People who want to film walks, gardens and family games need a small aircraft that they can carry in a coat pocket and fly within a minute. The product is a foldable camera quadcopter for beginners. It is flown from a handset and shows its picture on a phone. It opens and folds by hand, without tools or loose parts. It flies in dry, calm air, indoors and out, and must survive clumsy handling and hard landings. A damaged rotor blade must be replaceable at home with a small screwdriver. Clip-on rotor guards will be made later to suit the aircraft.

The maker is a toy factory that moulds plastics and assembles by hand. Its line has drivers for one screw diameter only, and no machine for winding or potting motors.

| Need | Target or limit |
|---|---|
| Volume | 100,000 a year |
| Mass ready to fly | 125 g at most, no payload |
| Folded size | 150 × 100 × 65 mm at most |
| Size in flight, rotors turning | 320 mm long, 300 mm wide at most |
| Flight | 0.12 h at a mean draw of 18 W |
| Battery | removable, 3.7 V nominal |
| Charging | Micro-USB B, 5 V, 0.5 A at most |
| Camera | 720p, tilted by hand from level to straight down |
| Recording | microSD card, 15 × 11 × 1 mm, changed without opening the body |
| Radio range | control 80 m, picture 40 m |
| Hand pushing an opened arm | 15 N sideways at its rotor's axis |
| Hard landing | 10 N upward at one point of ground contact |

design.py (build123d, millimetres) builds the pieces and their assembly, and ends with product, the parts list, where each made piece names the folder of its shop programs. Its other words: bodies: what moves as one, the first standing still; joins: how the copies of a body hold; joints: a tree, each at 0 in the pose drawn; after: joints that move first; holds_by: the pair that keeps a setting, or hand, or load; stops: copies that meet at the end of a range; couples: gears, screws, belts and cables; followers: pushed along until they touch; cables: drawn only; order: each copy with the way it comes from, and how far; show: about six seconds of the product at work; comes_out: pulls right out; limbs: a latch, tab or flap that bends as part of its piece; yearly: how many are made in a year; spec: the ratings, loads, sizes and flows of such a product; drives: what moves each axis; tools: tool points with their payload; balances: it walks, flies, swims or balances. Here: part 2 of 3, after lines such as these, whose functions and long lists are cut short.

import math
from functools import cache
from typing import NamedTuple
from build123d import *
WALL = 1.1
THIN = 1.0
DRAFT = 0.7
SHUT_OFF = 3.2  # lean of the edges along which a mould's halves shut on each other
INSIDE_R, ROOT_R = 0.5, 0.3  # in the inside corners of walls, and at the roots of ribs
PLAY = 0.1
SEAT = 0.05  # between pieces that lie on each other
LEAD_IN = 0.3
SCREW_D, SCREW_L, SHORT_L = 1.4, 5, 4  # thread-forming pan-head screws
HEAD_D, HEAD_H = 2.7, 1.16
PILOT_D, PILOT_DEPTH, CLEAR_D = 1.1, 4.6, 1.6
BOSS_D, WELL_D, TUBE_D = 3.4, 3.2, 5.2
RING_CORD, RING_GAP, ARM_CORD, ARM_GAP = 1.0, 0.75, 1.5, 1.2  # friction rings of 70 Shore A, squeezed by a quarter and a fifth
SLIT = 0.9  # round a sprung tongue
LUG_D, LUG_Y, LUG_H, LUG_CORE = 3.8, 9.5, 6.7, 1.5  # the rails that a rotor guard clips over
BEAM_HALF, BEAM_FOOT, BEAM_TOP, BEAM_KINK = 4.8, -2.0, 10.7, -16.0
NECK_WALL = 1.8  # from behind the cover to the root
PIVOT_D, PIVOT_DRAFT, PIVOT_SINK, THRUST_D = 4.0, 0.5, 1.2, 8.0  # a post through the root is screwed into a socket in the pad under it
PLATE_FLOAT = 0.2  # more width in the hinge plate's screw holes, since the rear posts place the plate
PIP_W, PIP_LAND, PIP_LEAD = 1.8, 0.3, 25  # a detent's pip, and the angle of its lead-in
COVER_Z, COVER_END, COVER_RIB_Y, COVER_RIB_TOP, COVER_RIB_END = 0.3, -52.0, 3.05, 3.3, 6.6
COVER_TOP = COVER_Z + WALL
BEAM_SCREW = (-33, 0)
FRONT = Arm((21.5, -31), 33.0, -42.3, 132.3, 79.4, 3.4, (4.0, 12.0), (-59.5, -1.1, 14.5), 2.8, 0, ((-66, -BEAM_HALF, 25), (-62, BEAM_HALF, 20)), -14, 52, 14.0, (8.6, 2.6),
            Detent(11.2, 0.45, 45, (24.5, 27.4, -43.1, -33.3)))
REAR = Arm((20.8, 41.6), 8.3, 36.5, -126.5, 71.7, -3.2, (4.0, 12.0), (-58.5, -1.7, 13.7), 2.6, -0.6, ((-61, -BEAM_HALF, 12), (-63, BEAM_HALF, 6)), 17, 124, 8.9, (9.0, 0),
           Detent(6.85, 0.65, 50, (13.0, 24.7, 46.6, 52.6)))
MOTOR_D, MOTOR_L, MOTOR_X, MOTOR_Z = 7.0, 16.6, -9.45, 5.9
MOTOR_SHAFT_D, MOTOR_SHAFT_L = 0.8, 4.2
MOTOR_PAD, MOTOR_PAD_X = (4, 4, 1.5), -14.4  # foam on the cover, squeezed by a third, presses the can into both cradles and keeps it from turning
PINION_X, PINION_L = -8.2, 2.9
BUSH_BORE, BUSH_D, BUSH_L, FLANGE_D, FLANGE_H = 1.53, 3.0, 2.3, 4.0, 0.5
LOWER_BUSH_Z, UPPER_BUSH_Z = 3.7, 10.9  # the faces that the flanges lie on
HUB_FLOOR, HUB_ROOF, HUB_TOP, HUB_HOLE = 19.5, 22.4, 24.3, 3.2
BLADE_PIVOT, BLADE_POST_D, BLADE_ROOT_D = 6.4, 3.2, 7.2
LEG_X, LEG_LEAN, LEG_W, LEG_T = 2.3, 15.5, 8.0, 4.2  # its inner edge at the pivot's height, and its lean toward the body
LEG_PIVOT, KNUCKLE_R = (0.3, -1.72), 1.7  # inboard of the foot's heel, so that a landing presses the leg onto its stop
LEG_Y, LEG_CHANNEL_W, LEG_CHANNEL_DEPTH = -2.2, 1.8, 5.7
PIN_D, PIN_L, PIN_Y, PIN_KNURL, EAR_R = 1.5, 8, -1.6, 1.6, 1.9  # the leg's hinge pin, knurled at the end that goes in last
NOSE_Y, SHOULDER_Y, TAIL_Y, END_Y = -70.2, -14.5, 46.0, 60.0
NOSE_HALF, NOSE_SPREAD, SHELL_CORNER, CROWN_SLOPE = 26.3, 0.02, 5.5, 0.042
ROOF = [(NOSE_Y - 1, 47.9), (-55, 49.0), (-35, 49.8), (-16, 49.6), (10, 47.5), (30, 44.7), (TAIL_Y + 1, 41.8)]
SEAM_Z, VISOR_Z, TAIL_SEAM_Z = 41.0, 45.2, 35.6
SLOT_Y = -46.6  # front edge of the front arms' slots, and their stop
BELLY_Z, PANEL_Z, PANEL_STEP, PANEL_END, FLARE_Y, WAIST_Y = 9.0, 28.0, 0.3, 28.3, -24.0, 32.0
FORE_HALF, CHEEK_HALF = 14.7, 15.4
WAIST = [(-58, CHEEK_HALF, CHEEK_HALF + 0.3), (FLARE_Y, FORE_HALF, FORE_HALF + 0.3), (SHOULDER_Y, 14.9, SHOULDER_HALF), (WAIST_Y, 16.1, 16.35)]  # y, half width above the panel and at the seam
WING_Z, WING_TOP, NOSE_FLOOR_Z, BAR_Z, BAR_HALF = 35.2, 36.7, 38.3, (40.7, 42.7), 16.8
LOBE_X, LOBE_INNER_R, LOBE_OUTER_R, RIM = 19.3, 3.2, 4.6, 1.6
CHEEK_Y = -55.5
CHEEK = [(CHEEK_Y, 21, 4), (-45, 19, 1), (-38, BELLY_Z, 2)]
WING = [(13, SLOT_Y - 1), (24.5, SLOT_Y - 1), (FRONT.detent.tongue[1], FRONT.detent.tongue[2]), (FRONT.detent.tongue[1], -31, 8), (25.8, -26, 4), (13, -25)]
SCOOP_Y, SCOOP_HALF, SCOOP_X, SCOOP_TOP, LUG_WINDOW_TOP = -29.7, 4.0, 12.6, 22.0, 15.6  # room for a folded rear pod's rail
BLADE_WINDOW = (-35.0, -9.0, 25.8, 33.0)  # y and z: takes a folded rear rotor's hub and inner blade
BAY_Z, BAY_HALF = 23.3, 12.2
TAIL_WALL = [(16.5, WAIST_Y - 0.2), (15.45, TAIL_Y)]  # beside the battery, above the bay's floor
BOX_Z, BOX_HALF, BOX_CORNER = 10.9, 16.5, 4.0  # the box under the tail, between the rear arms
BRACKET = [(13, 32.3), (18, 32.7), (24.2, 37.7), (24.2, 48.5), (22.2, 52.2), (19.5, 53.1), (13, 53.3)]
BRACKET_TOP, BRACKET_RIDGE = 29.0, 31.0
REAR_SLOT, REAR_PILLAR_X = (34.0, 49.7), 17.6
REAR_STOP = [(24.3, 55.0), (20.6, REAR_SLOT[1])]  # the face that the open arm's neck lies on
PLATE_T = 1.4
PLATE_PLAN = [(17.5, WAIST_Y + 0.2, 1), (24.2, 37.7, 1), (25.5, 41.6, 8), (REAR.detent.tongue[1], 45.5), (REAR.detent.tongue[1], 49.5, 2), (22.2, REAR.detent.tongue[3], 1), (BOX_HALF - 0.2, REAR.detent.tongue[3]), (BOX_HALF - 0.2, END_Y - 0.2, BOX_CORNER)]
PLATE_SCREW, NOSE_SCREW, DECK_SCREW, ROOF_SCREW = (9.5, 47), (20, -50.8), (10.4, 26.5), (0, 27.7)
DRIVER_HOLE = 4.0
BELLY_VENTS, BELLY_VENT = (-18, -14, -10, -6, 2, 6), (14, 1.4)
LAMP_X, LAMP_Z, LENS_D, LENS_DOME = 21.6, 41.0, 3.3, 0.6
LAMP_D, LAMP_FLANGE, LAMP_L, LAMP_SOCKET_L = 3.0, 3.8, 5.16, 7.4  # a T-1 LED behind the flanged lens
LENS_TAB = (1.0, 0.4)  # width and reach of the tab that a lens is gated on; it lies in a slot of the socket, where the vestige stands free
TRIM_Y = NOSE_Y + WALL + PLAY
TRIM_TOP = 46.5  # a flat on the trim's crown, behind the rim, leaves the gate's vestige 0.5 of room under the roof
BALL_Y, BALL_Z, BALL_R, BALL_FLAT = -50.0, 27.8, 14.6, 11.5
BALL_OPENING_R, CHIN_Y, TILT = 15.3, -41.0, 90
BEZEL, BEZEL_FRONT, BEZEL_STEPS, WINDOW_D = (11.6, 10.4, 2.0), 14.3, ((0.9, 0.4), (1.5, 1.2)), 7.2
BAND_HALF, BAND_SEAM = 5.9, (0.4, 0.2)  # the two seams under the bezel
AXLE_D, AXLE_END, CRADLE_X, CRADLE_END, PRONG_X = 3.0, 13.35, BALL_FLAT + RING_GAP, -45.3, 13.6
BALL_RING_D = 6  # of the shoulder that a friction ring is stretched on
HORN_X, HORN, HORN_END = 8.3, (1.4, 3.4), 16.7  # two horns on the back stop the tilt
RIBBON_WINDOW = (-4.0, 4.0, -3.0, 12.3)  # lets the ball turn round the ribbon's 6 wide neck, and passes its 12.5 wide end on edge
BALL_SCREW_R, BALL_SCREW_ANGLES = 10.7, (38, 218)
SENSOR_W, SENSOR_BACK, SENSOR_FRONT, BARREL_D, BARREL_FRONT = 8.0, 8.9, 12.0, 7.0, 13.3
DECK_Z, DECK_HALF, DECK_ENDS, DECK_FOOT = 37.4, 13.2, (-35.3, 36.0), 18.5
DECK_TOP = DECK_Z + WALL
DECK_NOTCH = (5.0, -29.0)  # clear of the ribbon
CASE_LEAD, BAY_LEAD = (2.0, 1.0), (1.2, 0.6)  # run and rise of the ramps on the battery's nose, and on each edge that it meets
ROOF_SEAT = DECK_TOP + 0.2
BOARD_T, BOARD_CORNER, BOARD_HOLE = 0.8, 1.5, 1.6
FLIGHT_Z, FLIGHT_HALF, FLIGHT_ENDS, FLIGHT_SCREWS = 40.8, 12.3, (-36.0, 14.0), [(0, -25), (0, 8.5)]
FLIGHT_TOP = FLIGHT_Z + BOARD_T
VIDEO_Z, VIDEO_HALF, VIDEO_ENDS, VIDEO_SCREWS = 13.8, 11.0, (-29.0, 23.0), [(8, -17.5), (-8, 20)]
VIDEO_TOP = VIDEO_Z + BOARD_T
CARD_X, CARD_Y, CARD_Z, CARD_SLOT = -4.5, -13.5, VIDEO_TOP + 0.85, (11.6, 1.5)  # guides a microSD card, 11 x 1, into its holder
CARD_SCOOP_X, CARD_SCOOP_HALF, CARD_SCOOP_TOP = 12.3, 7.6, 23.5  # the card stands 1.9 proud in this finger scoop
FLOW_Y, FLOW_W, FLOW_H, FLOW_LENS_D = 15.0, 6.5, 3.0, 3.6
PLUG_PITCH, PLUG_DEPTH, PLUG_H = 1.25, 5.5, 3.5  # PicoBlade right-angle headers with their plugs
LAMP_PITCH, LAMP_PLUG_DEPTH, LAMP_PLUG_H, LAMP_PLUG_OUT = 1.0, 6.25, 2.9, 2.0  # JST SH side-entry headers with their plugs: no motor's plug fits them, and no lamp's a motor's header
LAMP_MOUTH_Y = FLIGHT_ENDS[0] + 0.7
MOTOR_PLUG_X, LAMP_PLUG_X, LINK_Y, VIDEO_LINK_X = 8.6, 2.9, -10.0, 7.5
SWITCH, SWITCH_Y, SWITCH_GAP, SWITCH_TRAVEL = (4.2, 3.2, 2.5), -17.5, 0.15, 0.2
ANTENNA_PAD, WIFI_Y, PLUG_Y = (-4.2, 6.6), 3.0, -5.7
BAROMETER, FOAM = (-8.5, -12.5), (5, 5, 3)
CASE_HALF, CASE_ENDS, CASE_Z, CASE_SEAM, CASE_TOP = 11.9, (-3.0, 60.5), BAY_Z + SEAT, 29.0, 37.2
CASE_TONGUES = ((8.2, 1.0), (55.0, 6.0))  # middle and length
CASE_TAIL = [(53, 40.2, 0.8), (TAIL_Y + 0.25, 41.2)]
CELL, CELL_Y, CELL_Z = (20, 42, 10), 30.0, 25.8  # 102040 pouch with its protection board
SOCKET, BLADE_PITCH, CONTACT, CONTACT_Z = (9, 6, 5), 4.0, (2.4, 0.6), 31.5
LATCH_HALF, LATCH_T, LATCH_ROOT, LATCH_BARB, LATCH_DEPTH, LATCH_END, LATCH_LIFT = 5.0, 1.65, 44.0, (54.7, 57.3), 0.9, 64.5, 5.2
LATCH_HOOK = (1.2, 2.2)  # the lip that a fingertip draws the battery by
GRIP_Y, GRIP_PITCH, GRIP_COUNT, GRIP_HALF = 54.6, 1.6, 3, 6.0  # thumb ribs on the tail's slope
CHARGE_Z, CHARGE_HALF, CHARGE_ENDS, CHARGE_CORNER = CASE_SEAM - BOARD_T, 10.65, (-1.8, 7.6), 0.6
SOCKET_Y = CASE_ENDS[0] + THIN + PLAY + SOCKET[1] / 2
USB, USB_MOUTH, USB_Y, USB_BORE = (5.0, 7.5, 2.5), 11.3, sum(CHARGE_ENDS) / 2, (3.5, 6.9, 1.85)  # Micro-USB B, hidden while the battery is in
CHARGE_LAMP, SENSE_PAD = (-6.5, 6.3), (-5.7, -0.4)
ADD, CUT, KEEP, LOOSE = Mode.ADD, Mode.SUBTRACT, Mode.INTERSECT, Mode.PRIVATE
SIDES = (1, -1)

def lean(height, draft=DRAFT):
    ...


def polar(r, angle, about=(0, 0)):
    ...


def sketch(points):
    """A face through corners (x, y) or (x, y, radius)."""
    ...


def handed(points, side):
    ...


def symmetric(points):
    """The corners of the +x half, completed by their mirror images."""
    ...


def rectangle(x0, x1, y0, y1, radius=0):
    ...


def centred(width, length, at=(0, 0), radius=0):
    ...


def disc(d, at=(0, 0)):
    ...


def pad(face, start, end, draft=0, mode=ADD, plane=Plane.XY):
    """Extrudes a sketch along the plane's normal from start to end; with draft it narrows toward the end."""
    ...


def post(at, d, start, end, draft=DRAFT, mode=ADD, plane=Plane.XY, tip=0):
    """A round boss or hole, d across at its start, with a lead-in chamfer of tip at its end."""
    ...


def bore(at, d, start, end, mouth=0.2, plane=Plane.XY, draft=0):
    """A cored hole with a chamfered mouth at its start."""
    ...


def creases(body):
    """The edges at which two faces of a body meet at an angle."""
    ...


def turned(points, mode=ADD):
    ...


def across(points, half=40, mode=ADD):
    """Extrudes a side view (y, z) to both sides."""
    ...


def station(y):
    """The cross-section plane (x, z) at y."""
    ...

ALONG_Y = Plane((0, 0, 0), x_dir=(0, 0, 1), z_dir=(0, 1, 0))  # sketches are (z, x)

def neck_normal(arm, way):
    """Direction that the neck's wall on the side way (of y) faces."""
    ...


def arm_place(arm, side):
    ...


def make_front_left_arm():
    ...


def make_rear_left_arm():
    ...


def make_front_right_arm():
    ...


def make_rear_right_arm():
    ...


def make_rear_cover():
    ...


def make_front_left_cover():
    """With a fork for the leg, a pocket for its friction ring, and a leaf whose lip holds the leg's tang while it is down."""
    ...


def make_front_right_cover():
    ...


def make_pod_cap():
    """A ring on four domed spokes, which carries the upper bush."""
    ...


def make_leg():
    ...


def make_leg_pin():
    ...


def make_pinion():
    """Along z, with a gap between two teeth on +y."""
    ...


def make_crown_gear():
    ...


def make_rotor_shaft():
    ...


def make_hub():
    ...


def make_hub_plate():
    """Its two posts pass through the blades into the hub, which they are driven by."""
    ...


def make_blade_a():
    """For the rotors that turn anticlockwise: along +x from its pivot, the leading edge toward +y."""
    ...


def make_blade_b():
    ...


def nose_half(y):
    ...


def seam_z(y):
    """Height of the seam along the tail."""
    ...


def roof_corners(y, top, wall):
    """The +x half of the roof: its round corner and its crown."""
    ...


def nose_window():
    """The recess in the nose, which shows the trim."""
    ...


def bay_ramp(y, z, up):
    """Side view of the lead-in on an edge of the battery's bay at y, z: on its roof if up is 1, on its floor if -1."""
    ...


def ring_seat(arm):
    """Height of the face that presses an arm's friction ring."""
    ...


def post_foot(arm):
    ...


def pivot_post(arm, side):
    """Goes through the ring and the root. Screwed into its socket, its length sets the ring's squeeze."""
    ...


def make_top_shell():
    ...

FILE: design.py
# Lower body


def waist_section(y, low, high, wall):
    """Belly, sunken side panels and the flare up to the seam."""
    top, floor = seam_z(max(y, SHOULDER_Y)), BELLY_Z + wall
    panel, r = low - PANEL_STEP - wall, 2.2 - wall
    foot, above = panel - lean(PANEL_Z - BELLY_Z), panel if wall else low
    flare = [(above, PANEL_Z + PANEL_STEP), (above + lean((top - PANEL_Z) / 2), (PANEL_Z + top) / 2), (high - 1.15 * wall, top)]
    edges = [Edge.make_line((r - foot, floor), (foot - r, floor)), Edge.make_line((wall * 1.15 - high, top), (high - 1.15 * wall, top))]
    for side in SIDES:
        corner = handed([(foot - r, floor), polar(r, -45, (foot - r, floor + r)), (foot, floor + r), (panel, PANEL_Z), *flare], side)
        edges += [Edge.make_three_point_arc(*corner[:3]), Edge.make_line(*corner[2:4]), Edge.make_line(*corner[3:5]), Edge.make_bezier(*corner[4:])]
    return station(y) * Face(Wire(edges))


def nose_section(y, wall, lobed):
    """The tray under the wide nose: two lobes with the camera's recess between them, or flat behind the cheeks."""
    half, floor = nose_half(y) - wall, WING_Z + wall
    tunnel = [(LOBE_X - 1.4 + 0.65 * wall, NOSE_FLOOR_Z + wall), (LOBE_X + 0.65 * wall, floor, LOBE_INNER_R - wall)] if lobed else []
    return sketch(symmetric([*tunnel, (half - lean(SEAM_Z - floor), floor, LOBE_OUTER_R - wall), (half + lean(3), SEAM_Z + 3)]))


def tub(wall):
    """The narrow part, from the cheeks to the waist's end."""
    with BuildPart() as part:
        loft([waist_section(*row, wall) for row in WAIST], ruled=True)
        (y0, z0, r0), (y1, z1, r1), (y2, z2, r2) = CHEEK
        chin = [(y0 + wall, z0 + 0.85 * wall, r0 - wall), (y1 + 0.6 * wall, z1 + 0.9 * wall, r1 + wall), (y2 + 1.22 * wall + 0.7, z2 - 1)]
        end = WAIST_Y + 1
        across([(y0 + wall - lean(46 - z0, DRAFT if wall else SHUT_OFF), 46), *chin, (end, z2 - 1), (end, 46)], mode=KEEP)
    return part.part


def nose_tray(wall):
    with BuildPart() as part:
        for ends, lobed in (((NOSE_Y - 1, CHEEK_Y - 0.6 + wall), True), ((CHEEK_Y - 0.6 + wall, SLOT_Y + 1), False)):
            loft([station(y) * nose_section(y, wall, lobed) for y in ends], ruled=True)
        front = lambda z: (NOSE_Y + wall + lean(SEAM_Z - z, DRAFT if wall else SHUT_OFF), z)
        back = [(SLOT_Y - wall - 0.25, 34), (SLOT_Y - wall - 0.25 + lean(11), 45)] if wall else [(SLOT_Y, 34), (SLOT_Y - lean(9), 45)]
        across([front(34), *back, front(45)], mode=KEEP)
    return part.part


LOWER_SEAM = [(NOSE_Y - 5, SEAM_Z), (SLOT_Y - lean(SEAM_Z - WING_TOP, SHUT_OFF), SEAM_Z), (SLOT_Y, WING_TOP), (FLARE_Y, WING_TOP), (FLARE_Y + lean(VISOR_Z - WING_TOP, SHUT_OFF), VISOR_Z),
              (SHOULDER_Y, VISOR_Z), (TAIL_Y, TAIL_SEAM_Z)]


def tail_step(z):
    """y of the front edge of the walls beside the battery, down which the parting steps to the bay's floor."""
    return TAIL_WALL[0][1] - lean(z - BAY_Z, SHUT_OFF)


def box_front(z):
    """y of the plane in which the belly opens into the box under the tail."""
    return WAIST_Y + lean(z - BOX_Z, SHUT_OFF)


def scoop(side, wall):
    x, half = SCOOP_X - wall, SCOOP_HALF + wall
    return sketch(handed([(x + 4, SCOOP_Y - half - 2.5), (x, SCOOP_Y - half + 1.5, 2 + wall), (x, SCOOP_Y + half - 1.5, 2 + wall), (x + 4, SCOOP_Y + half + 2.5)], side))


def card_scoop(wall):
    x, half = -CARD_SCOOP_X + wall, CARD_SCOOP_HALF + wall / 2
    return sketch([(x - 4, CARD_Y - half - 1.5), (x, CARD_Y - half + 0.9, 1 + wall), (x, CARD_Y + half - 0.9, 1 + wall), (x - 4, CARD_Y + half + 1.5)])


def pivot_seat(arm, side, floor):
    """The pad that an arm's root turns on, with a round socket that props the post's tip and a seat for its screw."""
    at, top, head = (side * arm.pivot[0], arm.pivot[1]), arm.height + arm.neck[0] - 0.02, post_foot(arm) - WALL
    hole = lambda d: disc(d, at)
    socket, mouth = PIVOT_D - PLAY, 0.15
    post(at, THRUST_D, floor, top, 0)
    post(at, PIVOT_D + 2 * WALL, floor, head, 0)
    pad(hole(socket), top, post_foot(arm), mode=CUT)
    pad(hole(socket + 2 * mouth), top, top - mouth, 45, CUT)
    pad(hole(WELL_D), head - 1, head, mode=CUT)
    pad(hole(CLEAR_D), head, post_foot(arm), mode=CUT)


def tongue_slits(arm):
    """What frees the left detent's tongue: at the front it points forward along the wing's edge, at the rear outward across the plate."""
    x0, x1, y0, y1 = arm.detent.tongue
    if arm is FRONT:
        return [rectangle(x0 - SLIT, x0, y0 - SLIT, y1), rectangle(x0 - SLIT, x1 + 1, y0 - SLIT, y0)]
    return [rectangle(x0, x1 + 2, y0 - SLIT, y0), rectangle(x0, x1 + 2, y1, y1 + SLIT)]


def detent(arm, side, underside, floor):
    """Frees the tongue, and stands the pip on it, square to the wall that leads as the arm opens."""
    (along, rise, ramp, _), neck = arm.detent, arm.height + arm.neck[0]
    lead = -math.copysign(1, arm.fold)
    heading = arm.angle + neck_normal(arm, lead) - 90 * lead
    touch, run = BEAM_HALF - NECK_WALL - lean(arm.neck[0] - BEAM_FOOT) - 0.02, 1 / math.tan(math.radians(ramp))
    crest = touch - rise * run
    toe = crest - PIP_LAND - (rise + PLAY) / math.tan(math.radians(PIP_LEAD))
    profile = [(touch + 0.2 * run, floor), (touch + 0.2 * run, neck - 0.2), (crest, neck + rise), (crest - PIP_LAND, neck + rise), (toe, neck - PLAY), (toe, floor)]
    place = Pos(side * arm.pivot[0], arm.pivot[1]) * Rot(0, 0, 90 + side * (heading - 90))
    for slit in tongue_slits(arm):
        pad(slit if side > 0 else slit.mirror(Plane.YZ), underside, neck, mode=CUT)
    add(place * pad(sketch(handed(profile, side * lead)), along - PIP_W / 2, along + PIP_W / 2, mode=LOOSE, plane=Plane.YZ))


@cache
def lower_skin():
    """The lower body as a solid, with all that is cored from below."""
    slot_top = ring_seat(REAR)
    (x0, y0), (x1, y1) = TAIL_WALL
    with BuildPart() as pocket:
        pad(sketch(symmetric([(BOX_HALF - WALL - 0.15, WAIST_Y), (BOX_HALF - WALL - 0.15, END_Y - WALL - 0.15, BOX_CORNER - WALL)])), BOX_Z, BAY_Z - WALL, DRAFT)
        across([(box_front(BOX_Z), BOX_Z), (box_front(BAY_Z), BAY_Z), (END_Y, BAY_Z), (END_Y, BOX_Z)], mode=KEEP)
        fillet(creases(pocket.part).filter_by(lambda edge: edge.center().Z > BAY_Z - WALL - PLAY and edge.center().Y > box_front(BAY_Z)), INSIDE_R)
        for at in symmetric([PLATE_SCREW]):
            post(at, BOSS_D + 0.5, BAY_Z, BOX_Z, mode=CUT)
    with BuildPart() as tail:
        pad(sketch(symmetric([(x0, y0 - 1), (x0, y0), (x1, y1 + lean(TAIL_SEAM_Z - BAY_Z))])), BAY_Z, SEAM_Z, DRAFT)
        across([(tail_step(BAY_Z), BAY_Z), (tail_step(SEAM_Z), SEAM_Z), (END_Y, SEAM_Z), (END_Y, BAY_Z)], mode=KEEP)
    with BuildPart() as bracket:
        # A block over the rear arm's slot, on two pillars, with a ridge that guides the battery
        ridge = [(BRACKET[1][1] + 0.5, BAY_Z), (BRACKET[1][1] + 0.8, BRACKET_TOP), (TAIL_Y + 1, BRACKET_RIDGE, 3), (END_Y - 4.5, BRACKET_RIDGE - 0.8, 4), (END_Y - 2, BAY_Z)]
        pad(sketch(ridge), BAY_HALF - 1, BRACKET[1][0] + 2, plane=Plane.YZ)
        pad(sketch([(BAY_HALF, BRACKET[1][1]), (BRACKET[1][0], BRACKET[1][1]), (BRACKET[1][0], TAIL_Y + 1), (BOX_HALF - 0.1, 53), (BOX_HALF - 0.1, END_Y - 1, 3.5), (BAY_HALF, END_Y - 1)]), BAY_Z, BRACKET_RIDGE + 1, DRAFT, KEEP)
        pad(sketch(BRACKET), BAY_Z, BOX_Z, DRAFT)
        pad(sketch(BRACKET), BAY_Z, BRACKET_TOP, DRAFT)
    with BuildPart() as skin:
        add(tub(0))
        add(nose_tray(0))
        add(tail.part)
        pad(sketch(symmetric([(WAIST[-1][1] - 0.05, PANEL_END), (WAIST[-1][1], WAIST_Y + 0.4)])), PANEL_Z + PANEL_STEP, BELLY_Z + 2.2, DRAFT)
        across([*LOWER_SEAM, (END_Y, TAIL_SEAM_Z), (END_Y, 50), (NOSE_Y - 5, 50)], mode=CUT)
        pad(sketch(symmetric([(BOX_HALF, y0), (BOX_HALF, END_Y, BOX_CORNER)])), BAY_Z, BOX_Z, DRAFT)
        add(bracket.part)
        mirror(bracket.part, Plane.YZ)
        for side in SIDES:
            pad(sketch(handed(WING, side)), WING_Z, WING_TOP)
            pivot_seat(FRONT, side, WING_TOP)
            detent(FRONT, side, WING_Z, WING_TOP)
            slot = [(BAY_HALF + 1, REAR_SLOT[0]), (REAR_PILLAR_X, REAR_SLOT[0]), (REAR_PILLAR_X, WAIST_Y - 1), (26, WAIST_Y - 1), (26, REAR_STOP[0][1]), *REAR_STOP, (BAY_HALF + 1, REAR_SLOT[1])]
            pad(sketch(handed(slot, side)), BOX_Z - 1, slot_top, DRAFT, CUT)
            pivot_post(REAR, side)
            for pocket_plan in ([(16.6, 44.9), (23, 44.9), (23, 48.2), (22.3, 49.5), (16.6, 49.5)], [(16.6, 34.2), (18, 34.2), (22.8, 38.3), (16.6, 38.3)]):
                pad(sketch(handed(pocket_plan, side)), slot_top, BRACKET_TOP - WALL, DRAFT, CUT)
            pad(scoop(side, 0), BELLY_Z - 1, SCOOP_TOP, DRAFT, CUT)
            pad(centred(4.6, LUG_D + 1.8, (side * (SCOOP_X + 0.6), SCOOP_Y)), BELLY_Z - 1, LUG_WINDOW_TOP, SHUT_OFF, CUT)
            post((side * NOSE_SCREW[0], NOSE_SCREW[1]), WELL_D, WING_Z - 1, DECK_Z - THIN, 0, CUT)
            post((side * DECK_SCREW[0], DECK_SCREW[1]), WELL_D + 0.2, BELLY_Z, DECK_FOOT - WALL, mode=CUT)
        pad(card_scoop(0), BELLY_Z - 1, CARD_SCOOP_TOP, DRAFT, CUT)
        add(pocket.part, mode=CUT)
        for at in symmetric([PLATE_SCREW]):
            bore(at, PILOT_D, BOX_Z, BOX_Z + PILOT_DEPTH)
        # The bar across the nose, undercut from below
        pad(sketch(symmetric([(BAR_HALF + 2, SEAM_Z - 1), (BAR_HALF + 2, BAR_Z[1])])), -NOSE_Y - 0.02, -NOSE_Y - WALL, plane=Plane.XZ)
        pad(sketch(symmetric([(LOBE_X - 1.4, NOSE_FLOOR_Z - 1), (LOBE_X - 1.4, NOSE_FLOOR_Z), (BAR_HALF, BAR_Z[0])])), -NOSE_Y + 1, -TRIM_Y - WALL - PLAY, mode=CUT, plane=Plane.XZ)
    return skin.part


def ring_lead(up):
    """Chamfers that squeeze the camera's rings on their way in: on the cradles if up is -1, on the prongs if 1."""
    reach = BALL_RING_D / 2 + RING_CORD + 0.2
    pad(sketch(symmetric([(CRADLE_X + 0.4, BALL_Z), (CRADLE_X - 0.1, BALL_Z + up)])), -BALL_Y - reach, -BALL_Y + reach, mode=CUT, plane=Plane.XZ)


def card_slot():
    return centred(*CARD_SLOT, (CARD_Y, CARD_Z), 0.5)

@cache
def make_lower_body():
    floor, (x0, y0), (x1, y1) = BELLY_Z + WALL, *TAIL_WALL
    with BuildPart() as nose:
        add(nose_tray(WALL))
        # A rib backs the trim
        pad(centred(2 * BAR_HALF + 2, WALL, (0, TRIM_Y + 1.5 * WALL + PLAY)), NOSE_FLOOR_Z, SEAM_Z + 1, mode=CUT)
        fillet(nose.edges(Select.NEW).sort_by(Axis.Y)[-1], INSIDE_R)
    with BuildPart() as room:
        add(tub(WALL))
        fillet(creases(room.part).filter_by(lambda edge: edge.center().Y < CHEEK[-1][0] + WALL and edge.center().Z < SEAM_Z), INSIDE_R)  # round the chin
        pad(card_scoop(WALL), BELLY_Z, CARD_SCOOP_TOP + WALL, DRAFT, CUT)
        fillet(room.edges(Select.NEW), INSIDE_R)
        pad(sketch(symmetric([(WAIST[-1][1] - PANEL_STEP - WALL + 0.02 - lean(PANEL_Z - z), z) for z in (BOX_Z, BAY_Z + PLAY)])), SEAT - WAIST_Y, -box_front(BAY_Z), plane=Plane.XZ)
        add(nose.part)
        pad(sketch(symmetric([(x0 - WALL - 0.1, y0 - 1), (x1 - WALL, y1 - WALL)])), SEAM_Z, BAY_Z, DRAFT)
        pad(rectangle(-BAR_HALF, BAR_HALF, SLOT_Y - 3, SLOT_Y + 1), WING_TOP, SEAM_Z + 1)
        # What stands in it: cradles, stops, wells and posts
        for side in SIDES:
            # The camera's cradle, a pad that backs the deck's prong above it, and a rib that stops a horn, clear of the ribbon's socket
            for x, top in ((CRADLE_X - 0.15, BALL_Z), (PRONG_X - 0.1, WING_Z)):
                pad(sketch(handed([(x, CHEEK_Y - 1), (CHEEK_HALF + 1, CHEEK_Y - 1), (CHEEK_HALF + 1, CRADLE_END), (x, CRADLE_END)], side)), BELLY_Z + 9, top, DRAFT, CUT)
            inner, front = HORN_X - HORN[0] / 2 - 0.5, BALL_Y + HORN_END - 1.8
            pad(sketch(handed([(inner, front), (SCOOP_X + 1.5, front), (SCOOP_X + 1.5, front + 1.6), (inner, front + 1.6)], side)), BELLY_Z, BALL_Z - HORN[1] / 2, DRAFT, CUT)
            pad(scoop(side, WALL), BELLY_Z, SCOOP_TOP + WALL, DRAFT, CUT)
            post((side * NOSE_SCREW[0], NOSE_SCREW[1]), TUBE_D, WING_Z, DECK_Z, 0, CUT)
            post((side * DECK_SCREW[0], DECK_SCREW[1]), TUBE_D + 0.2, BELLY_Z, DECK_FOOT, mode=CUT)
        for at in VIDEO_SCREWS:
            post(at, BOSS_D + 0.2, BELLY_Z, VIDEO_Z, mode=CUT)
        pad(centred(FLOW_W + 2.2, FLOW_W + 2.2, (0, FLOW_Y)), BELLY_Z, floor + 1.5, mode=CUT)
        pad(centred(FLOW_W + 2 * PLAY, FLOW_W + 2 * PLAY, (0, FLOW_Y)), floor, floor + 2)
    with BuildPart() as opening:
        pad(rectangle(-CRADLE_X - lean(SEAM_Z - BALL_Z), CRADLE_X + lean(SEAM_Z - BALL_Z), NOSE_Y, CHIN_Y), SEAM_Z, BELLY_Z, DRAFT)
        pad(disc(2 * BALL_OPENING_R, (0, BALL_Y)) + centred(40, 20, (0, BALL_Y + 6)), BELLY_Z, SEAM_Z, mode=KEEP)
    with BuildPart() as part:
        add(lower_skin())
        add(room.part, mode=CUT)
        add(opening.part, mode=CUT)
        post((BALL_Y, BALL_Z), AXLE_D + 2 * PLAY, -PRONG_X, PRONG_X, 0, CUT, Plane.YZ)
        ring_lead(-1)
        pad(nose_window(), -NOSE_Y + 1, -NOSE_Y - WALL - 0.2, mode=CUT, plane=Plane.XZ)
        pad(centred(2 * BAY_HALF, 3, (0, TAIL_Y - 0.5)), BAY_Z, TAIL_SEAM_Z + 1, mode=CUT)
        pad(rectangle(-LATCH_HALF - 0.5, LATCH_HALF + 0.5, LATCH_BARB[0] - 0.5, LATCH_BARB[1] + 0.4), BAY_Z - 2, BAY_Z + 1, mode=CUT)
        pad(card_slot(), -20, -VIDEO_HALF, mode=CUT, plane=Plane.YZ)
        for side in SIDES:
            pad(rectangle(*BLADE_WINDOW, 1), side * (VIDEO_HALF + 1), side * 20, mode=CUT, plane=Plane.YZ)
        for y in BELLY_VENTS:
            pad(centred(*BELLY_VENT, (-1, y), BELLY_VENT[1] / 2), BELLY_Z, floor + 0.5, mode=CUT)
        post((0, FLOW_Y), FLOW_LENS_D + 0.4, BELLY_Z, floor + 0.5, 0, CUT)
        post(ROOF_SCREW, DRIVER_HOLE, BELLY_Z, floor + 0.5, 0, CUT)
        for at in symmetric([NOSE_SCREW]):
            post(at, CLEAR_D, WING_Z, DECK_Z, 0, CUT)
        for at in symmetric([DECK_SCREW]):
            post(at, CLEAR_D, BELLY_Z, DECK_FOOT, 0, CUT)
        for at in symmetric([PLATE_SCREW]):
            post(at, 1.8, BAY_Z, BOX_Z + PILOT_DEPTH + 1.5, mode=CUT)
        for at in VIDEO_SCREWS:
            bore(at, PILOT_D, VIDEO_Z, floor)
    return part.part


@cache
def make_hinge_plate():
    """Closes the tail from below and carries the rear arms' pads and detents."""
    low = BOX_Z - PLATE_T
    with BuildPart() as part:
        pad(sketch(symmetric(PLATE_PLAN)), low, BOX_Z)
        pad(centred(18, THIN, (0, END_Y - WALL - 0.3 - THIN / 2)), BOX_Z, BOX_Z + 1.2)
        for side in SIDES:
            pivot_seat(REAR, side, BOX_Z)
            detent(REAR, side, low, BOX_Z)
        for at in symmetric([PLATE_SCREW]):
            post(at, BOSS_D + 2.8, BOX_Z, BOX_Z + 1, 0)
            bore(at, BOSS_D + 0.7, BOX_Z + 1, BOX_Z, LEAD_IN)
            post(at, CLEAR_D + PLATE_FLOAT, low, BOX_Z, 0, CUT)
    return part.part


def ledge_windows(bottom=BAY_Z):
    """Over each of the deck's ledges, the window through which its top is moulded. Its three open sides lean as shut-offs."""
    bay = pad(rectangle(-BAY_HALF - 0.2, BAY_HALF + 0.2, *DECK_ENDS), DECK_TOP, bottom, 0.5, LOOSE)
    return [bay & pad(centred(6.4, 6, (side * DECK_SCREW[0], y)), DECK_TOP, bottom, SHUT_OFF, LOOSE) for side in SIDES for y in (DECK_SCREW[1], CASE_ENDS[0] + 5)]


@cache
def make_deck():
    """Roof and walls of the battery bay. It carries the flight board, and its prongs close the camera's cradles."""
    front, back = DECK_ENDS
    x, y = NOSE_SCREW
    prong, face = CHEEK_Y + WALL + 0.2, CRADLE_X - lean(DECK_Z - BALL_Z)
    with BuildPart() as part:
        pad(sketch(symmetric([(*DECK_NOTCH, 2), (DECK_NOTCH[0] + 2, front, 2), (CRADLE_X - 1.5, front, 2), (face, front - 4), (face, prong), (x + 2.5, prong, 2), (x + 2.5, y + 2.6, 2), (15.5, y + 2.6, 1), (15.5, front + 5, 3), (DECK_HALF, front + 10, 3), (DECK_HALF, back, 1)])), DECK_Z, DECK_TOP)
        for side in SIDES:
            pad(sketch(handed([(face, prong), (PRONG_X + 0.1, prong), (PRONG_X + 0.1, CRADLE_END), (face, CRADLE_END)], side)), DECK_Z, BALL_Z + SEAT, DRAFT)
            stop = CASE_ENDS[0] + lean(5) - SEAT
            pad(sketch(handed([(7, stop), (7, stop - 1.2), (DECK_HALF, stop - 1.2), (DECK_HALF, back - 1), (BAY_HALF - 0.15, back - 1), (BAY_HALF - 0.15, stop)], side)), DECK_Z, BAY_Z, 0.5)
            for along, foot in ((DECK_SCREW[1], DECK_FOOT), (CASE_ENDS[0] + 5, BAY_Z - 1.2)):
                inner = DECK_SCREW[0] - 1.8
                pad(sketch(handed([(inner, along - 1.8, 1.7), (DECK_HALF - 0.13, along - 1.8), (DECK_HALF - 0.13, along + 1.8), (inner, along + 1.8, 1.7)], side)), BAY_Z, foot, DRAFT)
                pad(sketch(bay_ramp(along + 1.8, BAY_Z, -1)), side * inner, side * (BAY_HALF + 0.1), mode=CUT, plane=Plane.YZ)
            bore((side * DECK_SCREW[0], DECK_SCREW[1]), PILOT_D, DECK_FOOT, BAY_Z)
            post((side * x, y), CLEAR_D, DECK_Z, DECK_TOP, 0, CUT)
        add(ledge_windows(), mode=CUT)
        across(bay_ramp(back, DECK_Z, 1), BAY_HALF - 0.2, CUT)
        post((BALL_Y, BALL_Z), AXLE_D + 2 * PLAY, -AXLE_END - 1, AXLE_END + 1, 0, CUT, Plane.YZ)
        ring_lead(1)
        # The window's front edge backs the plug while the battery is pushed on
        pad(rectangle(-SOCKET[0] / 2 - 0.6, SOCKET[0] / 2 + 0.6, PLUG_Y - 2.65, CASE_ENDS[0] + 6, 0.5), DECK_Z, DECK_TOP, mode=CUT)
        for at in FLIGHT_SCREWS:
            post(at, BOSS_D + 0.2, DECK_TOP, FLIGHT_Z)
            bore(at, PILOT_D, FLIGHT_Z, DECK_Z)
        for at in symmetric([(FLIGHT_HALF - 1.3, -22), (FLIGHT_HALF - 1.3, -3)]):
            pad(centred(THIN, 3, at), DECK_TOP, FLIGHT_Z)
        post(ROOF_SCREW, TUBE_D + 0.1, DECK_TOP, ROOF_SEAT + THIN)
        post(ROOF_SCREW, WELL_D, DECK_Z, ROOF_SEAT, 0, CUT)
        post(ROOF_SCREW, CLEAR_D, DECK_Z, ROOF_SEAT + THIN, 0, CUT)
    return part.part


@cache
def make_nose_trim():
    """The panel behind the nose's rim, with a socket for each lens and lamp."""
    wall = WALL + 0.15
    back = TRIM_Y + WALL
    with BuildPart() as part:
        lobe = [(BAR_HALF + 1.3, BAR_Z[0] + PLAY), (LOBE_X + 0.65 * wall + 0.1, WING_Z + wall, LOBE_INNER_R - wall), (NOSE_HALF - wall, WING_Z + wall, LOBE_OUTER_R - wall)]
        pad(sketch(symmetric([*lobe, *roof_corners(NOSE_Y, ROOF[0][1], wall)])), -TRIM_Y, -back, plane=Plane.XZ)
        split(bisect_by=Plane.XY.offset(TRIM_TOP), keep=Keep.BOTTOM)
        for side in SIDES:
            at = (LAMP_Z, side * LAMP_X)
            post(at, LAMP_FLANGE + 2.4, back, TRIM_Y + LAMP_SOCKET_L - 0.3, 0.5, plane=ALONG_Y)
            post(at, LAMP_FLANGE + 2.5 * PLAY, TRIM_Y + LAMP_SOCKET_L, back, 0.5, CUT, ALONG_Y)
            bore(at, LENS_D + 1.5 * PLAY, back, TRIM_Y, 0.1, ALONG_Y)
            pad(centred(LAMP_FLANGE, LENS_TAB[0] + 2 * LEAD_IN, (LAMP_Z + LAMP_FLANGE / 2, side * LAMP_X)), TRIM_Y + LAMP_SOCKET_L, back, 0.5, CUT, ALONG_Y)
    return part.part


@cache
def make_lens():
    """Along z, its dome up and its flange on z = 0, with the tab toward +y."""
    r, flange, face = LENS_D / 2, LAMP_FLANGE / 2, THIN + WALL
    with BuildPart() as part:
        with BuildSketch(Plane.XZ):
            with BuildLine():
                Polyline((0, face + LENS_DOME), (0, 0), (flange, 0), (flange, THIN), (r, THIN), (r, face))
                TangentArc((0, face + LENS_DOME), (r, face), tangent=(1, 0))
            make_face()
        revolve(axis=Axis.Z)
        pad(rectangle(-LENS_TAB[0] / 2, LENS_TAB[0] / 2, 0, flange + LENS_TAB[1]), 0, THIN)
    return part.part


# Camera ball: origin at its centre, each half opens on the plane z = 0


def half_ball(wall):
    with BuildPart() as part:
        Sphere(BALL_R - wall, arc_size1=0, align=None)
        pad(centred(2 * (BALL_FLAT - wall), 3 * BALL_R), 0, BALL_R + 1, DRAFT, KEEP)
    return part.part


def half_axles():
    for side in SIDES:
        post((0, 0), AXLE_D, side * (BALL_FLAT - 0.5), side * AXLE_END, 0, plane=Plane.YZ, tip=0.2)
        post((0, 0), BALL_RING_D, side * (BALL_FLAT - 0.5), side * (CRADLE_X - 0.15), 0, plane=Plane.YZ, tip=0.15)
    pad(centred(40, 40), 0, -5, mode=CUT)


def ball_screws(up=1):
    """Where the screws lie in a half: y is up in the front one (1), and down in the back one (-1)."""
    return [polar(BALL_SCREW_R, up * angle) for angle in BALL_SCREW_ANGLES]


def ball_boss(at, half):
    """Plan of a screw's boss, which runs out into the ball's wall."""
    inner = BALL_SCREW_R - half
    return Rot(0, 0, math.degrees(math.atan2(at[1], at[0]))) * sketch([(inner, -half, half - 0.1), (BALL_R, -half), (BALL_R, half), (inner, half, half - 0.1)])


@cache
def make_camera_front():
    width, height, corner = BEZEL
    with BuildPart() as room:
        add(half_ball(WALL))
        pad(centred(SENSOR_W + 2.4, SENSOR_W + 2.4), BALL_R, SENSOR_FRONT - 2.5, DRAFT, CUT)
        pad(centred(SENSOR_W + 2 * PLAY, SENSOR_W + 2 * PLAY), 0, SENSOR_FRONT)
        for at in ball_screws():
            pad(ball_boss(at, 1.8), BALL_R, 0, 0.5, CUT)
    with BuildPart() as seams:
        for side in SIDES:
            pad(rectangle(side * BAND_HALF, side * (BAND_HALF + BAND_SEAM[0]), -BALL_R, 1 - height / 2), 0, BALL_R)
        Sphere(BALL_R - BAND_SEAM[1], mode=CUT)
    with BuildPart() as part:
        add(half_ball(0))
        add(seams.part, mode=CUT)
        half_axles()
        pad(centred(width + 0.1, height + 0.1, radius=corner), BEZEL_FRONT - 3, BEZEL_FRONT, 1)
        pad(centred(40, 40), BEZEL_FRONT, BALL_R + 1, mode=CUT)
        add(room.part, mode=CUT)
        for rim, depth in BEZEL_STEPS:
            pad(centred(width - 2 * rim + 0.4, height - 2 * rim + 0.4, radius=corner - rim / 2), BEZEL_FRONT, BEZEL_FRONT - depth, mode=CUT)
        post((0, 0), WINDOW_D, BEZEL_FRONT, SENSOR_FRONT - 1, 0, CUT)
        for at in ball_screws():
            post(at, BOSS_D - 0.4, 0, -0.5, 0, tip=0.2)
            bore(at, PILOT_D, -0.5, PILOT_DEPTH + 2, 0.15)
    return part.part


@cache
def make_camera_back():
    seat = 0.5 + WALL
    with BuildPart() as room:
        add(half_ball(WALL))
        for at in ball_screws(-1):
            pad(ball_boss(at, 2.7), BALL_R, 0, 0.5, CUT)
    with BuildPart() as part:
        add(half_ball(0))
        half_axles()
        for side in SIDES:
            pad(centred(HORN[0] + 0.1, HORN[1] + 0.1, (side * HORN_X, 0)), BALL_R - 4, HORN_END, DRAFT)
        add(room.part, mode=CUT)
        pad(rectangle(*RIBBON_WINDOW, 1.5), 1, BALL_R, DRAFT, CUT)
        for at in ball_screws(-1):
            post(at, WELL_D + 0.1, BALL_R, seat, mode=CUT)
            post(at, BOSS_D - 0.4 + PLAY, 0, 0.5, 0, CUT)
            post(at, CLEAR_D, 0, seat, 0, CUT)
    return part.part


# Battery module


def case_plan(wall=0):
    return rectangle(wall - CASE_HALF, CASE_HALF - wall, CASE_ENDS[0] + wall, CASE_ENDS[1] - wall, 1.8 - wall)


def case_nose(wall, z, up):
    """Side view of the ramp on the battery's nose, from its front face to its top (up is 1) or underside (-1) at z."""
    run, rise = CASE_LEAD
    front, level = CASE_ENDS[0] + 0.24 * wall, z - up * wall
    return [(front - run, level - up * 2 * rise), (front + run, level)]


@cache
def tray_skin(wall=0):
    floor = CASE_Z + min(wall, THIN)
    with BuildPart() as skin:
        pad(case_plan(wall), CASE_SEAM, floor, DRAFT)
        tip, foot = case_nose(min(wall, THIN), CASE_Z, -1)
        across([tip, foot, (foot[0], floor - 1), (tip[0], floor - 1)], mode=CUT)
    return skin.part


def latch_gap():
    """Cross-section of the gap that the latch lies in. Above the middle of the floor its sides lean as shut-offs."""
    half, middle = LATCH_HALF + THIN, CASE_Z + THIN / 2
    return sketch(symmetric([(half, CASE_Z), (half, middle), (half + lean(CASE_SEAM - middle, SHUT_OFF), CASE_SEAM)]))


@cache
def make_battery_tray():
    floor, top = CASE_Z + THIN, CASE_Z + LATCH_T
    with BuildPart() as room:
        add(tray_skin(WALL))
        fillet(creases(room.part).filter_by(lambda edge: edge.center().Z < CASE_SEAM - PLAY), INSIDE_R)
        # Two ribs carry the cell
        for side in SIDES:
            pad(centred(THIN + 0.2, CELL[1] + 1, (side * 7.7, CELL_Y)), floor, CELL_Z, mode=CUT)
        fillet(room.edges().filter_by(Axis.Y).filter_by(lambda edge: abs(edge.center().Z - floor) < SEAT and abs(edge.center().X) < CASE_HALF - 2 * WALL), ROOT_R)
    with BuildPart() as part:
        add(tray_skin())
        add(room.part, mode=CUT)
        for side in SIDES:
            pad(centred(3, THIN, (side * 8.2, CELL_Y + CELL[1] / 2 + 0.4 + THIN / 2)), floor, CASE_SEAM)
            pad(centred(3, THIN, (side * 8.2, CELL_Y - CELL[1] / 2 - 0.4 - THIN / 2)), floor, CASE_SEAM)
            # A rib under the charge board, and two tongues that locate the lid
            pad(rectangle(side * 3.6, side * (3.6 + THIN), CASE_ENDS[0] + 0.8, CHARGE_ENDS[1]), floor, CHARGE_Z)
            for y, length in CASE_TONGUES:
                pad(centred(THIN + 0.4, length, (side * (CASE_HALF - THIN - 0.5), y)), floor, CASE_SEAM)
                pad(centred(THIN + 0.1, length, (side * (CASE_HALF - THIN - 0.65), y)), CASE_SEAM, CASE_SEAM + 0.8)
        # The latch: a tongue of the floor, with a barb and a hooked finger tab
        pad(rectangle(-LATCH_HALF - 0.5, LATCH_HALF + 0.5, CASE_ENDS[1] - 2, LATCH_END), floor, CASE_SEAM, mode=CUT)
        hook, lip = LATCH_END - LATCH_HOOK[0], CASE_Z - LATCH_HOOK[1]
        across([(LATCH_ROOT, CASE_Z), (hook, CASE_Z, 0.4), (hook + 0.1, lip, 0.4), (LATCH_END - 0.1, lip, 0.4), (LATCH_END, top + 0.3, 0.5), (CASE_ENDS[1], top + 0.3), (CASE_ENDS[1] - 0.8, top), (LATCH_ROOT, top)], LATCH_HALF)
        across([(LATCH_ROOT - 6, floor), (LATCH_ROOT, floor), (LATCH_ROOT, top), (LATCH_ROOT - 4, top)], 7.7)
        across([(LATCH_BARB[0], CASE_Z), (LATCH_BARB[1] - 0.5, CASE_Z - LATCH_DEPTH), (LATCH_BARB[1], CASE_Z - LATCH_DEPTH), (LATCH_BARB[1], CASE_Z)], LATCH_HALF)
        for slit in (latch_gap() - rectangle(-LATCH_HALF, LATCH_HALF, CASE_Z, CASE_SEAM)).faces():
            pad(slit, -LATCH_ROOT, -LATCH_END, mode=CUT, plane=Plane.XZ)
    return part.part


def tail_slope():
    """Run of the battery's sloping tail for each unit of height."""
    y, z, _ = CASE_TAIL[0]
    return (CASE_ENDS[1] - y) / (z - CASE_SEAM - 1)


@cache
def lid_skin(wall=0):
    (y0, z0, r), (y1, z1) = CASE_TAIL
    low, (tip, brow) = CASE_SEAM - wall, case_nose(wall, CASE_TOP, 1)
    with BuildPart() as skin:
        pad(case_plan(wall), low, z1 + 1, DRAFT)
        end = lambda z: y0 + (z0 - z) * tail_slope() - 1.15 * wall
        across([(tip[0], low), (end(low), low), (end(z0 - wall), z0 - wall, r), (y1 + wall, z1 - 1.1 * wall), (y1 + wall - PLAY, CASE_TOP - wall), brow, tip], mode=KEEP)
        for side in SIDES:
            pad(sketch(handed([(CASE_HALF - wall, CASE_TOP + 0.5), (CASE_HALF - wall - 1.4, z1 + 1), (CASE_HALF + 1, z1 + 1), (CASE_HALF + 1, CASE_TOP + 0.5)], side)), -TAIL_Y, -END_Y, mode=CUT, plane=Plane.XZ)
    return skin.part


def lid_notches():
    """For the plug's blades and the USB socket: sketch, bottom and top of each."""
    return [(centred(SOCKET[0] - 1.2, 2.4, (0, CASE_ENDS[0] + THIN - 0.8)), CASE_SEAM, CONTACT_Z + 1), (centred(3, USB[1] + 5 * PLAY, (CASE_HALF, USB_Y)), CASE_SEAM, CASE_SEAM + USB[2] + PLAY)]


@cache
def make_battery_lid():
    ceiling, front = CASE_TOP - THIN, CASE_ENDS[0] + THIN
    with BuildPart() as room:
        add(lid_skin(THIN))
        fillet(creases(room.part).filter_by(lambda edge: edge.center().Z > CASE_SEAM - THIN + PLAY), INSIDE_R)
    with BuildPart() as part:
        add(lid_skin())
        fillet(part.edges().filter_by(Axis.X).filter_by_position(Axis.Z, CASE_TOP - SEAT, CASE_TOP + SEAT).sort_by(Axis.Y)[-1], INSIDE_R)  # the foot of the tail's step
        add(room.part, mode=CUT)
        # The socket's pocket; the cell has room to swell under the ceiling
        pad(rectangle(-SOCKET[0] / 2 - 1.2, SOCKET[0] / 2 + 1.2, front - 0.5, front + SOCKET[1] + 1.3), ceiling, CONTACT_Z + 1.6)
        pad(rectangle(-SOCKET[0] / 2 - PLAY, SOCKET[0] / 2 + PLAY, front + SEAT, front + SOCKET[1] + 2 * PLAY), CASE_SEAM, CONTACT_Z + SOCKET[2] / 2 + SEAT, mode=CUT)
        pad(rectangle(-SOCKET[0] / 2 + 1.2, SOCKET[0] / 2 - 1.2, front + 1.2, front + SOCKET[1] - 1), CASE_SEAM, ceiling, mode=CUT)
        for notch in lid_notches():
            pad(*notch, SHUT_OFF, CUT)
        post(CHARGE_LAMP, 1.2, ceiling - 0.5, CASE_TOP, 0, CUT)
        for k in range(GRIP_COUNT):
            y = GRIP_Y + k * GRIP_PITCH
            z = CASE_TAIL[0][1] - (y - CASE_TAIL[0][0]) / tail_slope()
            across([(y - 0.3, z), (y + 0.9, z, 0.3), (y + 0.95, z - 1.5)], GRIP_HALF)
        for k in range(4):
            for side in SIDES:
                post((side * 4, 14 + 7 * k), 2, ceiling - 0.5, CASE_TOP, 0, CUT)
    return part.part


# Boards


def bare_board(half, ends, holes, corner=BOARD_CORNER):
    with BuildPart() as part:
        pad(rectangle(-half, half, *ends, corner), 0, BOARD_T)
        for at in holes:
            post(at, BOARD_HOLE, 0, BOARD_T, 0, CUT)
    return part.part


def make_flight_board():
    return bare_board(FLIGHT_HALF, FLIGHT_ENDS, FLIGHT_SCREWS)


def make_video_board():
    return bare_board(VIDEO_HALF, VIDEO_ENDS, VIDEO_SCREWS)


def make_charge_board():
    return bare_board(CHARGE_HALF, CHARGE_ENDS, [], CHARGE_CORNER)


# Bought parts


@cache
def make_screw(length=SCREW_L):
    with BuildPart() as part:
        turned([(0, -length), (0.15, -length), (SCREW_D / 2, 1.12 - length), (SCREW_D / 2, 0), (HEAD_D / 2, 0), (HEAD_D / 2, 0.67), (0.95, HEAD_H), (0, HEAD_H)])
        for size in ((1.5, 0.35), (0.35, 1.5)):
            pad(centred(*size), HEAD_H - 0.6, HEAD_H, mode=CUT)
    return part.part


@cache
def make_friction_ring(inner, cord=RING_CORD):
    with BuildPart() as part:
        Torus((inner + cord) / 2, cord / 2)
    return part.part


@cache
def make_motor():
    """Along z, its front face at z = 0."""
    r, hole = MOTOR_D / 2, MOTOR_SHAFT_D / 2 + 0.01
    with BuildPart() as part:
        turned([(hole, 0), (r, 0, 0.3), (r, 1.5 - MOTOR_L), (r - 0.15, 1.5 - MOTOR_L), (r - 0.15, -MOTOR_L), (0, -MOTOR_L), (0, 1.5 - MOTOR_L), (hole, 1.5 - MOTOR_L)])
    return part.part


@cache
def make_motor_shaft():
    with BuildPart() as part:
        post((0, 0), MOTOR_SHAFT_D, 1.55 - MOTOR_L, MOTOR_SHAFT_L, 0, tip=0.1)
    return part.part


@cache
def make_motor_pad():
    with BuildPart() as part:
        Box(*MOTOR_PAD, align=(Align.CENTER, Align.CENTER, Align.MIN))
    return part.part


@cache
def make_bush():
    """The flange stands on z = 0, and the sleeve points down."""
    end = FLANGE_H - BUSH_L
    with BuildPart() as part:
        turned([(BUSH_BORE / 2, end), (BUSH_D / 2 - 0.15, end), (BUSH_D / 2, end + 0.15), (BUSH_D / 2, 0), (FLANGE_D / 2, 0), (FLANGE_D / 2, FLANGE_H), (BUSH_BORE / 2 + 0.15, FLANGE_H), (BUSH_BORE / 2, FLANGE_H - 0.15)])
    return part.part


@cache
def make_lamp():
    with BuildPart() as part:
        turned([(0, 0), (LAMP_FLANGE / 2, 0), (LAMP_FLANGE / 2, 1), (LAMP_D / 2, 1), (LAMP_D / 2, LAMP_L, 1.4), (0, LAMP_L)])
        for side in SIDES:
            pad(centred(0.5, 0.5, (side * 1.25, 0)), 0, -4)
    return part.part


def make_camera_module():
    with BuildPart() as part:
        pad(centred(SENSOR_W, SENSOR_W), SENSOR_BACK, SENSOR_FRONT)
        post((0, 0), BARREL_D, SENSOR_FRONT, BARREL_FRONT, 0, tip=0.2)
        turned([(0, BARREL_FRONT), (0, BARREL_FRONT - 0.2), (0.6, BARREL_FRONT - 0.4), (1.2, BARREL_FRONT)], CUT)
    return part.part


def make_flow_sensor():
    with BuildPart() as part:
        pad(centred(FLOW_W, FLOW_W), 0, FLOW_H)
        post((0, 0), FLOW_LENS_D, 0, -0.8, 0, tip=0.2)
    return part.part


@cache
def make_header(poles, pitch=PLUG_PITCH, depth=PLUG_DEPTH, height=PLUG_H, mouth=1):
    """A right-angle header with its plug in it; the wires leave at y = 0, toward -y."""
    width = pitch * (poles - 1) + 3
    with BuildPart() as part:
        pad(rectangle(-width / 2, width / 2, mouth, depth), 0, height)
        pad(rectangle(0.4 - width / 2, width / 2 - 0.4, 0, mouth), 0.3, height - 0.3)
        pad(rectangle(-0.5, 0.5, mouth, mouth + 2), height - 0.3, height, mode=CUT)
    return part.part


def make_lamp_header():
    return make_header(2, LAMP_PITCH, LAMP_PLUG_DEPTH, LAMP_PLUG_H, LAMP_PLUG_OUT)


def make_power_switch():
    with BuildPart() as part:
        pad(centred(*SWITCH[:2]), 0, SWITCH[2] - 0.9)
        pad(centred(2.7, 2.1, radius=0.95), 0.7, SWITCH[2], mode=CUT)
    return part.part


def make_switch_actuator():
    with BuildPart() as part:
        pad(centred(2.6, 2, radius=0.9), 1, SWITCH[2])
    return part.part


def make_barometer_foam():
    with BuildPart() as part:
        pad(centred(*FOAM[:2]), 0, FOAM[2])
        pad(centred(3, 3), 0, 1.2, mode=CUT)
    return part.part


def make_cell():
    with BuildPart() as part:
        Box(*CELL, align=(Align.CENTER, Align.CENTER, Align.MIN))
        fillet(part.edges().filter_by(Axis.Y), 1.5)
    return part.part


def contact_blades(y0, y1, more, mode):
    for side in SIDES:
        pad(centred(CONTACT[0] + more, CONTACT[1] + more, (side * BLADE_PITCH / 2, CONTACT_Z)), -y0, -y1, mode=mode, plane=Plane.XZ)


def make_battery_plug():
    """Hangs under the flight board, with two blades toward the tail."""
    face = PLUG_Y + 2.5
    with BuildPart() as part:
        pad(centred(SOCKET[0], 5, (0, PLUG_Y)), CONTACT_Z - 2, FLIGHT_Z)
        contact_blades(face, face + 5.5, 0, ADD)
    return part.part

def make_battery_socket():
    face = SOCKET_Y - SOCKET[1] / 2
    with BuildPart() as part:
        pad(centred(*SOCKET[:2], (0, SOCKET_Y)), CONTACT_Z - SOCKET[2] / 2, CONTACT_Z + SOCKET[2] / 2)
        contact_blades(face, face + 4.8, 0.02, CUT)
    return part.part


def make_usb_socket():
    """Its mouth at x = 0, toward +x."""
    (length, width, height), (depth, *mouth) = USB, USB_BORE
    with BuildPart() as part:
        pad(centred(width, height, (0, height / 2), 0.5), -length, 0, plane=Plane.YZ)
        pad(centred(*mouth, (0, height / 2), 0.3) - centred(5, 0.6, (0, height / 2 + 0.3)), -depth, 0, mode=CUT, plane=Plane.YZ)
    return part.part


# Places. Arms are numbered front left, front right, rear left, rear right.


def at(place, *point):
    return [round(v, 3) for v in (place * Pos(*point)).position]


def way(place, *direction):
    return [round(v, 5) for v in (place * Pos(*direction)).position - place.position]


ARMS = [(arm, side) for arm in (FRONT, REAR) for side in SIDES]
PODS = [arm_place(arm, side) for arm, side in ARMS]
LEGS = [pod * Pos(0, side * LEG_Y) for pod, side in zip(PODS, SIDES)]
ROTORS = [Pos(pod.position) * Rot(0, 0, 90 + side * (arm.hub - 90)) for pod, (arm, side) in zip(PODS, ARMS)]
BLADES = [[rotor * Rot(0, 0, turn) * Pos(BLADE_PIVOT, 0) for turn in (0, 180)] for rotor in ROTORS]
SPINS = (-1, 1, 1, -1)  # anticlockwise from above is positive; each motor, seen from its shaft's end, turns as its rotor does
MOTORS = [pod * Pos(MOTOR_X, 0, MOTOR_Z) * Plane.YZ.location for pod in PODS]
ALONG_ARM = Plane.YZ.location
UP = Rot(180, 0, 0)  # a screw that is driven from below
BALL = Pos(0, BALL_Y, BALL_Z)
FORWARD, BACKWARD = Rot(90, 0, 0), Rot(-90, 0, 0)
LAMPS = [Pos(side * LAMP_X, TRIM_Y + LAMP_SOCKET_L - PLAY, LAMP_Z) * FORWARD for side in SIDES]
MOTOR_HEADERS = [Pos(side * MOTOR_PLUG_X, y, FLIGHT_TOP) * Rot(0, 0, turn) for y, turn in zip(FLIGHT_ENDS, (0, 180)) for side in SIDES]
LAMP_HEADERS = [Pos(side * LAMP_PLUG_X, LAMP_MOUTH_Y - LAMP_PLUG_OUT, FLIGHT_TOP) for side in SIDES]
LINK_HEADERS = [Pos(FLIGHT_HALF, LINK_Y, FLIGHT_TOP) * Rot(0, 0, 90), Pos(VIDEO_LINK_X + PLUG_H / 2, LINK_Y, VIDEO_TOP + PLUG_DEPTH) * Rot(0, 0, 90) * BACKWARD]  # the video board's upright header is a right-angle one on end

if __name__ == "__main__":
    screw, short = make_screw(), make_screw(SHORT_L)
    assembly = Compound(children=[
        Pos() * make_lower_body(),  # Lower body-1
        Pos() * make_top_shell(),  # Top shell-1
        Pos() * make_deck(),  # Deck-1
        Pos() * make_hinge_plate(),  # Hinge plate-1
        Pos() * make_nose_trim(),  # Nose trim-1
        *[Pos(side * LAMP_X, TRIM_Y + WALL + THIN + SEAT, LAMP_Z) * FORWARD * make_lens() for side in SIDES],  # Lens
        *[place * make_lamp() for place in LAMPS],  # Lamp
        BALL * FORWARD * make_camera_front(),  # Camera front-1
        BALL * BACKWARD * make_camera_back(),  # Camera back-1
        BALL * FORWARD * make_camera_module(),  # Camera module-1
        *[BALL * Pos(side * (BALL_FLAT + RING_GAP / 2), 0) * ALONG_ARM * make_friction_ring(BALL_RING_D) for side in SIDES],  # Camera friction ring
        PODS[0] * make_front_left_arm(),  # Front left arm-1
        PODS[1] * make_front_right_arm(),  # Front right arm-1
        PODS[2] * make_rear_left_arm(),  # Rear left arm-1
        PODS[3] * make_rear_right_arm(),  # Rear right arm-1
        *[Pos(side * arm.pivot[0], arm.pivot[1], ring_seat(arm) - ARM_GAP / 2) * make_friction_ring(PIVOT_D, ARM_CORD) for arm, side in ARMS],  # Arm friction ring
        PODS[0] * make_front_left_cover(),  # Front left cover-1
        PODS[1] * make_front_right_cover(),  # Front right cover-1
        *[pod * make_rear_cover() for pod in PODS[2:]],  # Rear cover
        *[pod * make_pod_cap() for pod in PODS],  # Pod cap
        *[place * make_leg() for place in LEGS],  # Leg
        *[pod * Pos(LEG_PIVOT[0], side * (PIN_Y + PIN_L / 2), LEG_PIVOT[1]) * Rot(side * 90, 0, 0) * make_leg_pin() for pod, side in zip(PODS, SIDES)],  # Leg pin
        *[place * Pos(LEG_PIVOT[0], side * (LEG_T + RING_GAP) / 2, LEG_PIVOT[1]) * FORWARD * make_friction_ring(PIN_D) for place, side in zip(LEGS, SIDES)],  # Leg friction ring
        *[MOTORS[n] * make_motor() for n in (1, 2)],  # Motor A
        *[MOTORS[n] * make_motor() for n in (0, 3)],  # Motor B
        *[MOTORS[n] * make_motor_shaft() for n in (1, 2)],  # Motor shaft A
        *[MOTORS[n] * make_motor_shaft() for n in (0, 3)],  # Motor shaft B
        *[pod * Pos(MOTOR_PAD_X, 0, COVER_TOP) * make_motor_pad() for pod in PODS],  # Motor pad
        *[pod * Pos(PINION_X, 0, MOTOR_Z) * ALONG_ARM * make_pinion() for pod in PODS],  # Pinion
        *[pod * make_crown_gear() for pod in PODS],  # Crown gear
        *[pod * make_rotor_shaft() for pod in PODS],  # Rotor shaft
        *[pod * Pos(0, 0, LOWER_BUSH_Z) * make_bush() for pod in PODS],  # Bush
        *[pod * Pos(0, 0, UPPER_BUSH_Z) * UP * make_bush() for pod in PODS],  # Bush
        *[rotor * make_hub() for rotor in ROTORS],  # Hub
        *[rotor * make_hub_plate() for rotor in ROTORS],  # Hub plate
        *[place * make_blade_a() for place in BLADES[1] + BLADES[2]],  # Blade A
        *[place * make_blade_b() for place in BLADES[0] + BLADES[3]],  # Blade B
        Pos(0, 0, FLIGHT_Z) * make_flight_board(),  # Flight board-1
        Pos(0, 0, VIDEO_Z) * make_video_board(),  # Video board-1
        *[place * make_header(2) for place in MOTOR_HEADERS],  # Two-pole header
        *[place * make_lamp_header() for place in LAMP_HEADERS],  # Lamp header
        *[place * make_header(4) for place in LINK_HEADERS],  # Four-pole header
        Pos(0, SWITCH_Y, FLIGHT_TOP) * make_power_switch(),  # Power switch-1
        Pos(0, SWITCH_Y, FLIGHT_TOP) * make_switch_actuator(),  # Switch actuator-1
        Pos(*BAROMETER, FLIGHT_TOP) * make_barometer_foam(),  # Barometer foam-1
        Pos(0, FLOW_Y, BELLY_Z + WALL) * make_flow_sensor(),  # Flow sensor-1
        Pos() * make_battery_plug(),  # Battery plug-1
        Pos() * make_battery_tray(),  # Battery tray-1
        Pos() * make_battery_lid(),  # Battery lid-1
        Pos() * make_battery_socket(),  # Battery socket-1
        Pos(0, 0, CHARGE_Z) * make_charge_board(),  # Charge board-1
        Pos(USB_MOUTH, USB_Y, CASE_SEAM) * make_usb_socket(),  # USB socket-1
        Pos(0, CELL_Y, CELL_Z) * make_cell(),  # Cell-1
        *[pod * Pos(x, side * y, COVER_Z) * UP * short for pod, (arm, side) in zip(PODS, ARMS) for x, y in (arm.screw, BEAM_SCREW)],  # Cover screw
        *[rotor * Pos(0, 0, HUB_ROOF) * short for rotor in ROTORS],  # Hub screw
        *[Pos(side * arm.pivot[0], arm.pivot[1], post_foot(arm) - WALL) * UP * screw for arm, side in ARMS],  # Pivot screw
        *[BALL * BACKWARD * Pos(*spot, 0.5 + WALL) * screw for spot in ball_screws(-1)],  # Camera screw
        *[Pos(*spot, BOX_Z - PLATE_T) * UP * screw for spot in symmetric([PLATE_SCREW])],  # Body screw
        *[Pos(*spot, DECK_FOOT - WALL) * UP * screw for spot in symmetric([DECK_SCREW])],  # Body screw
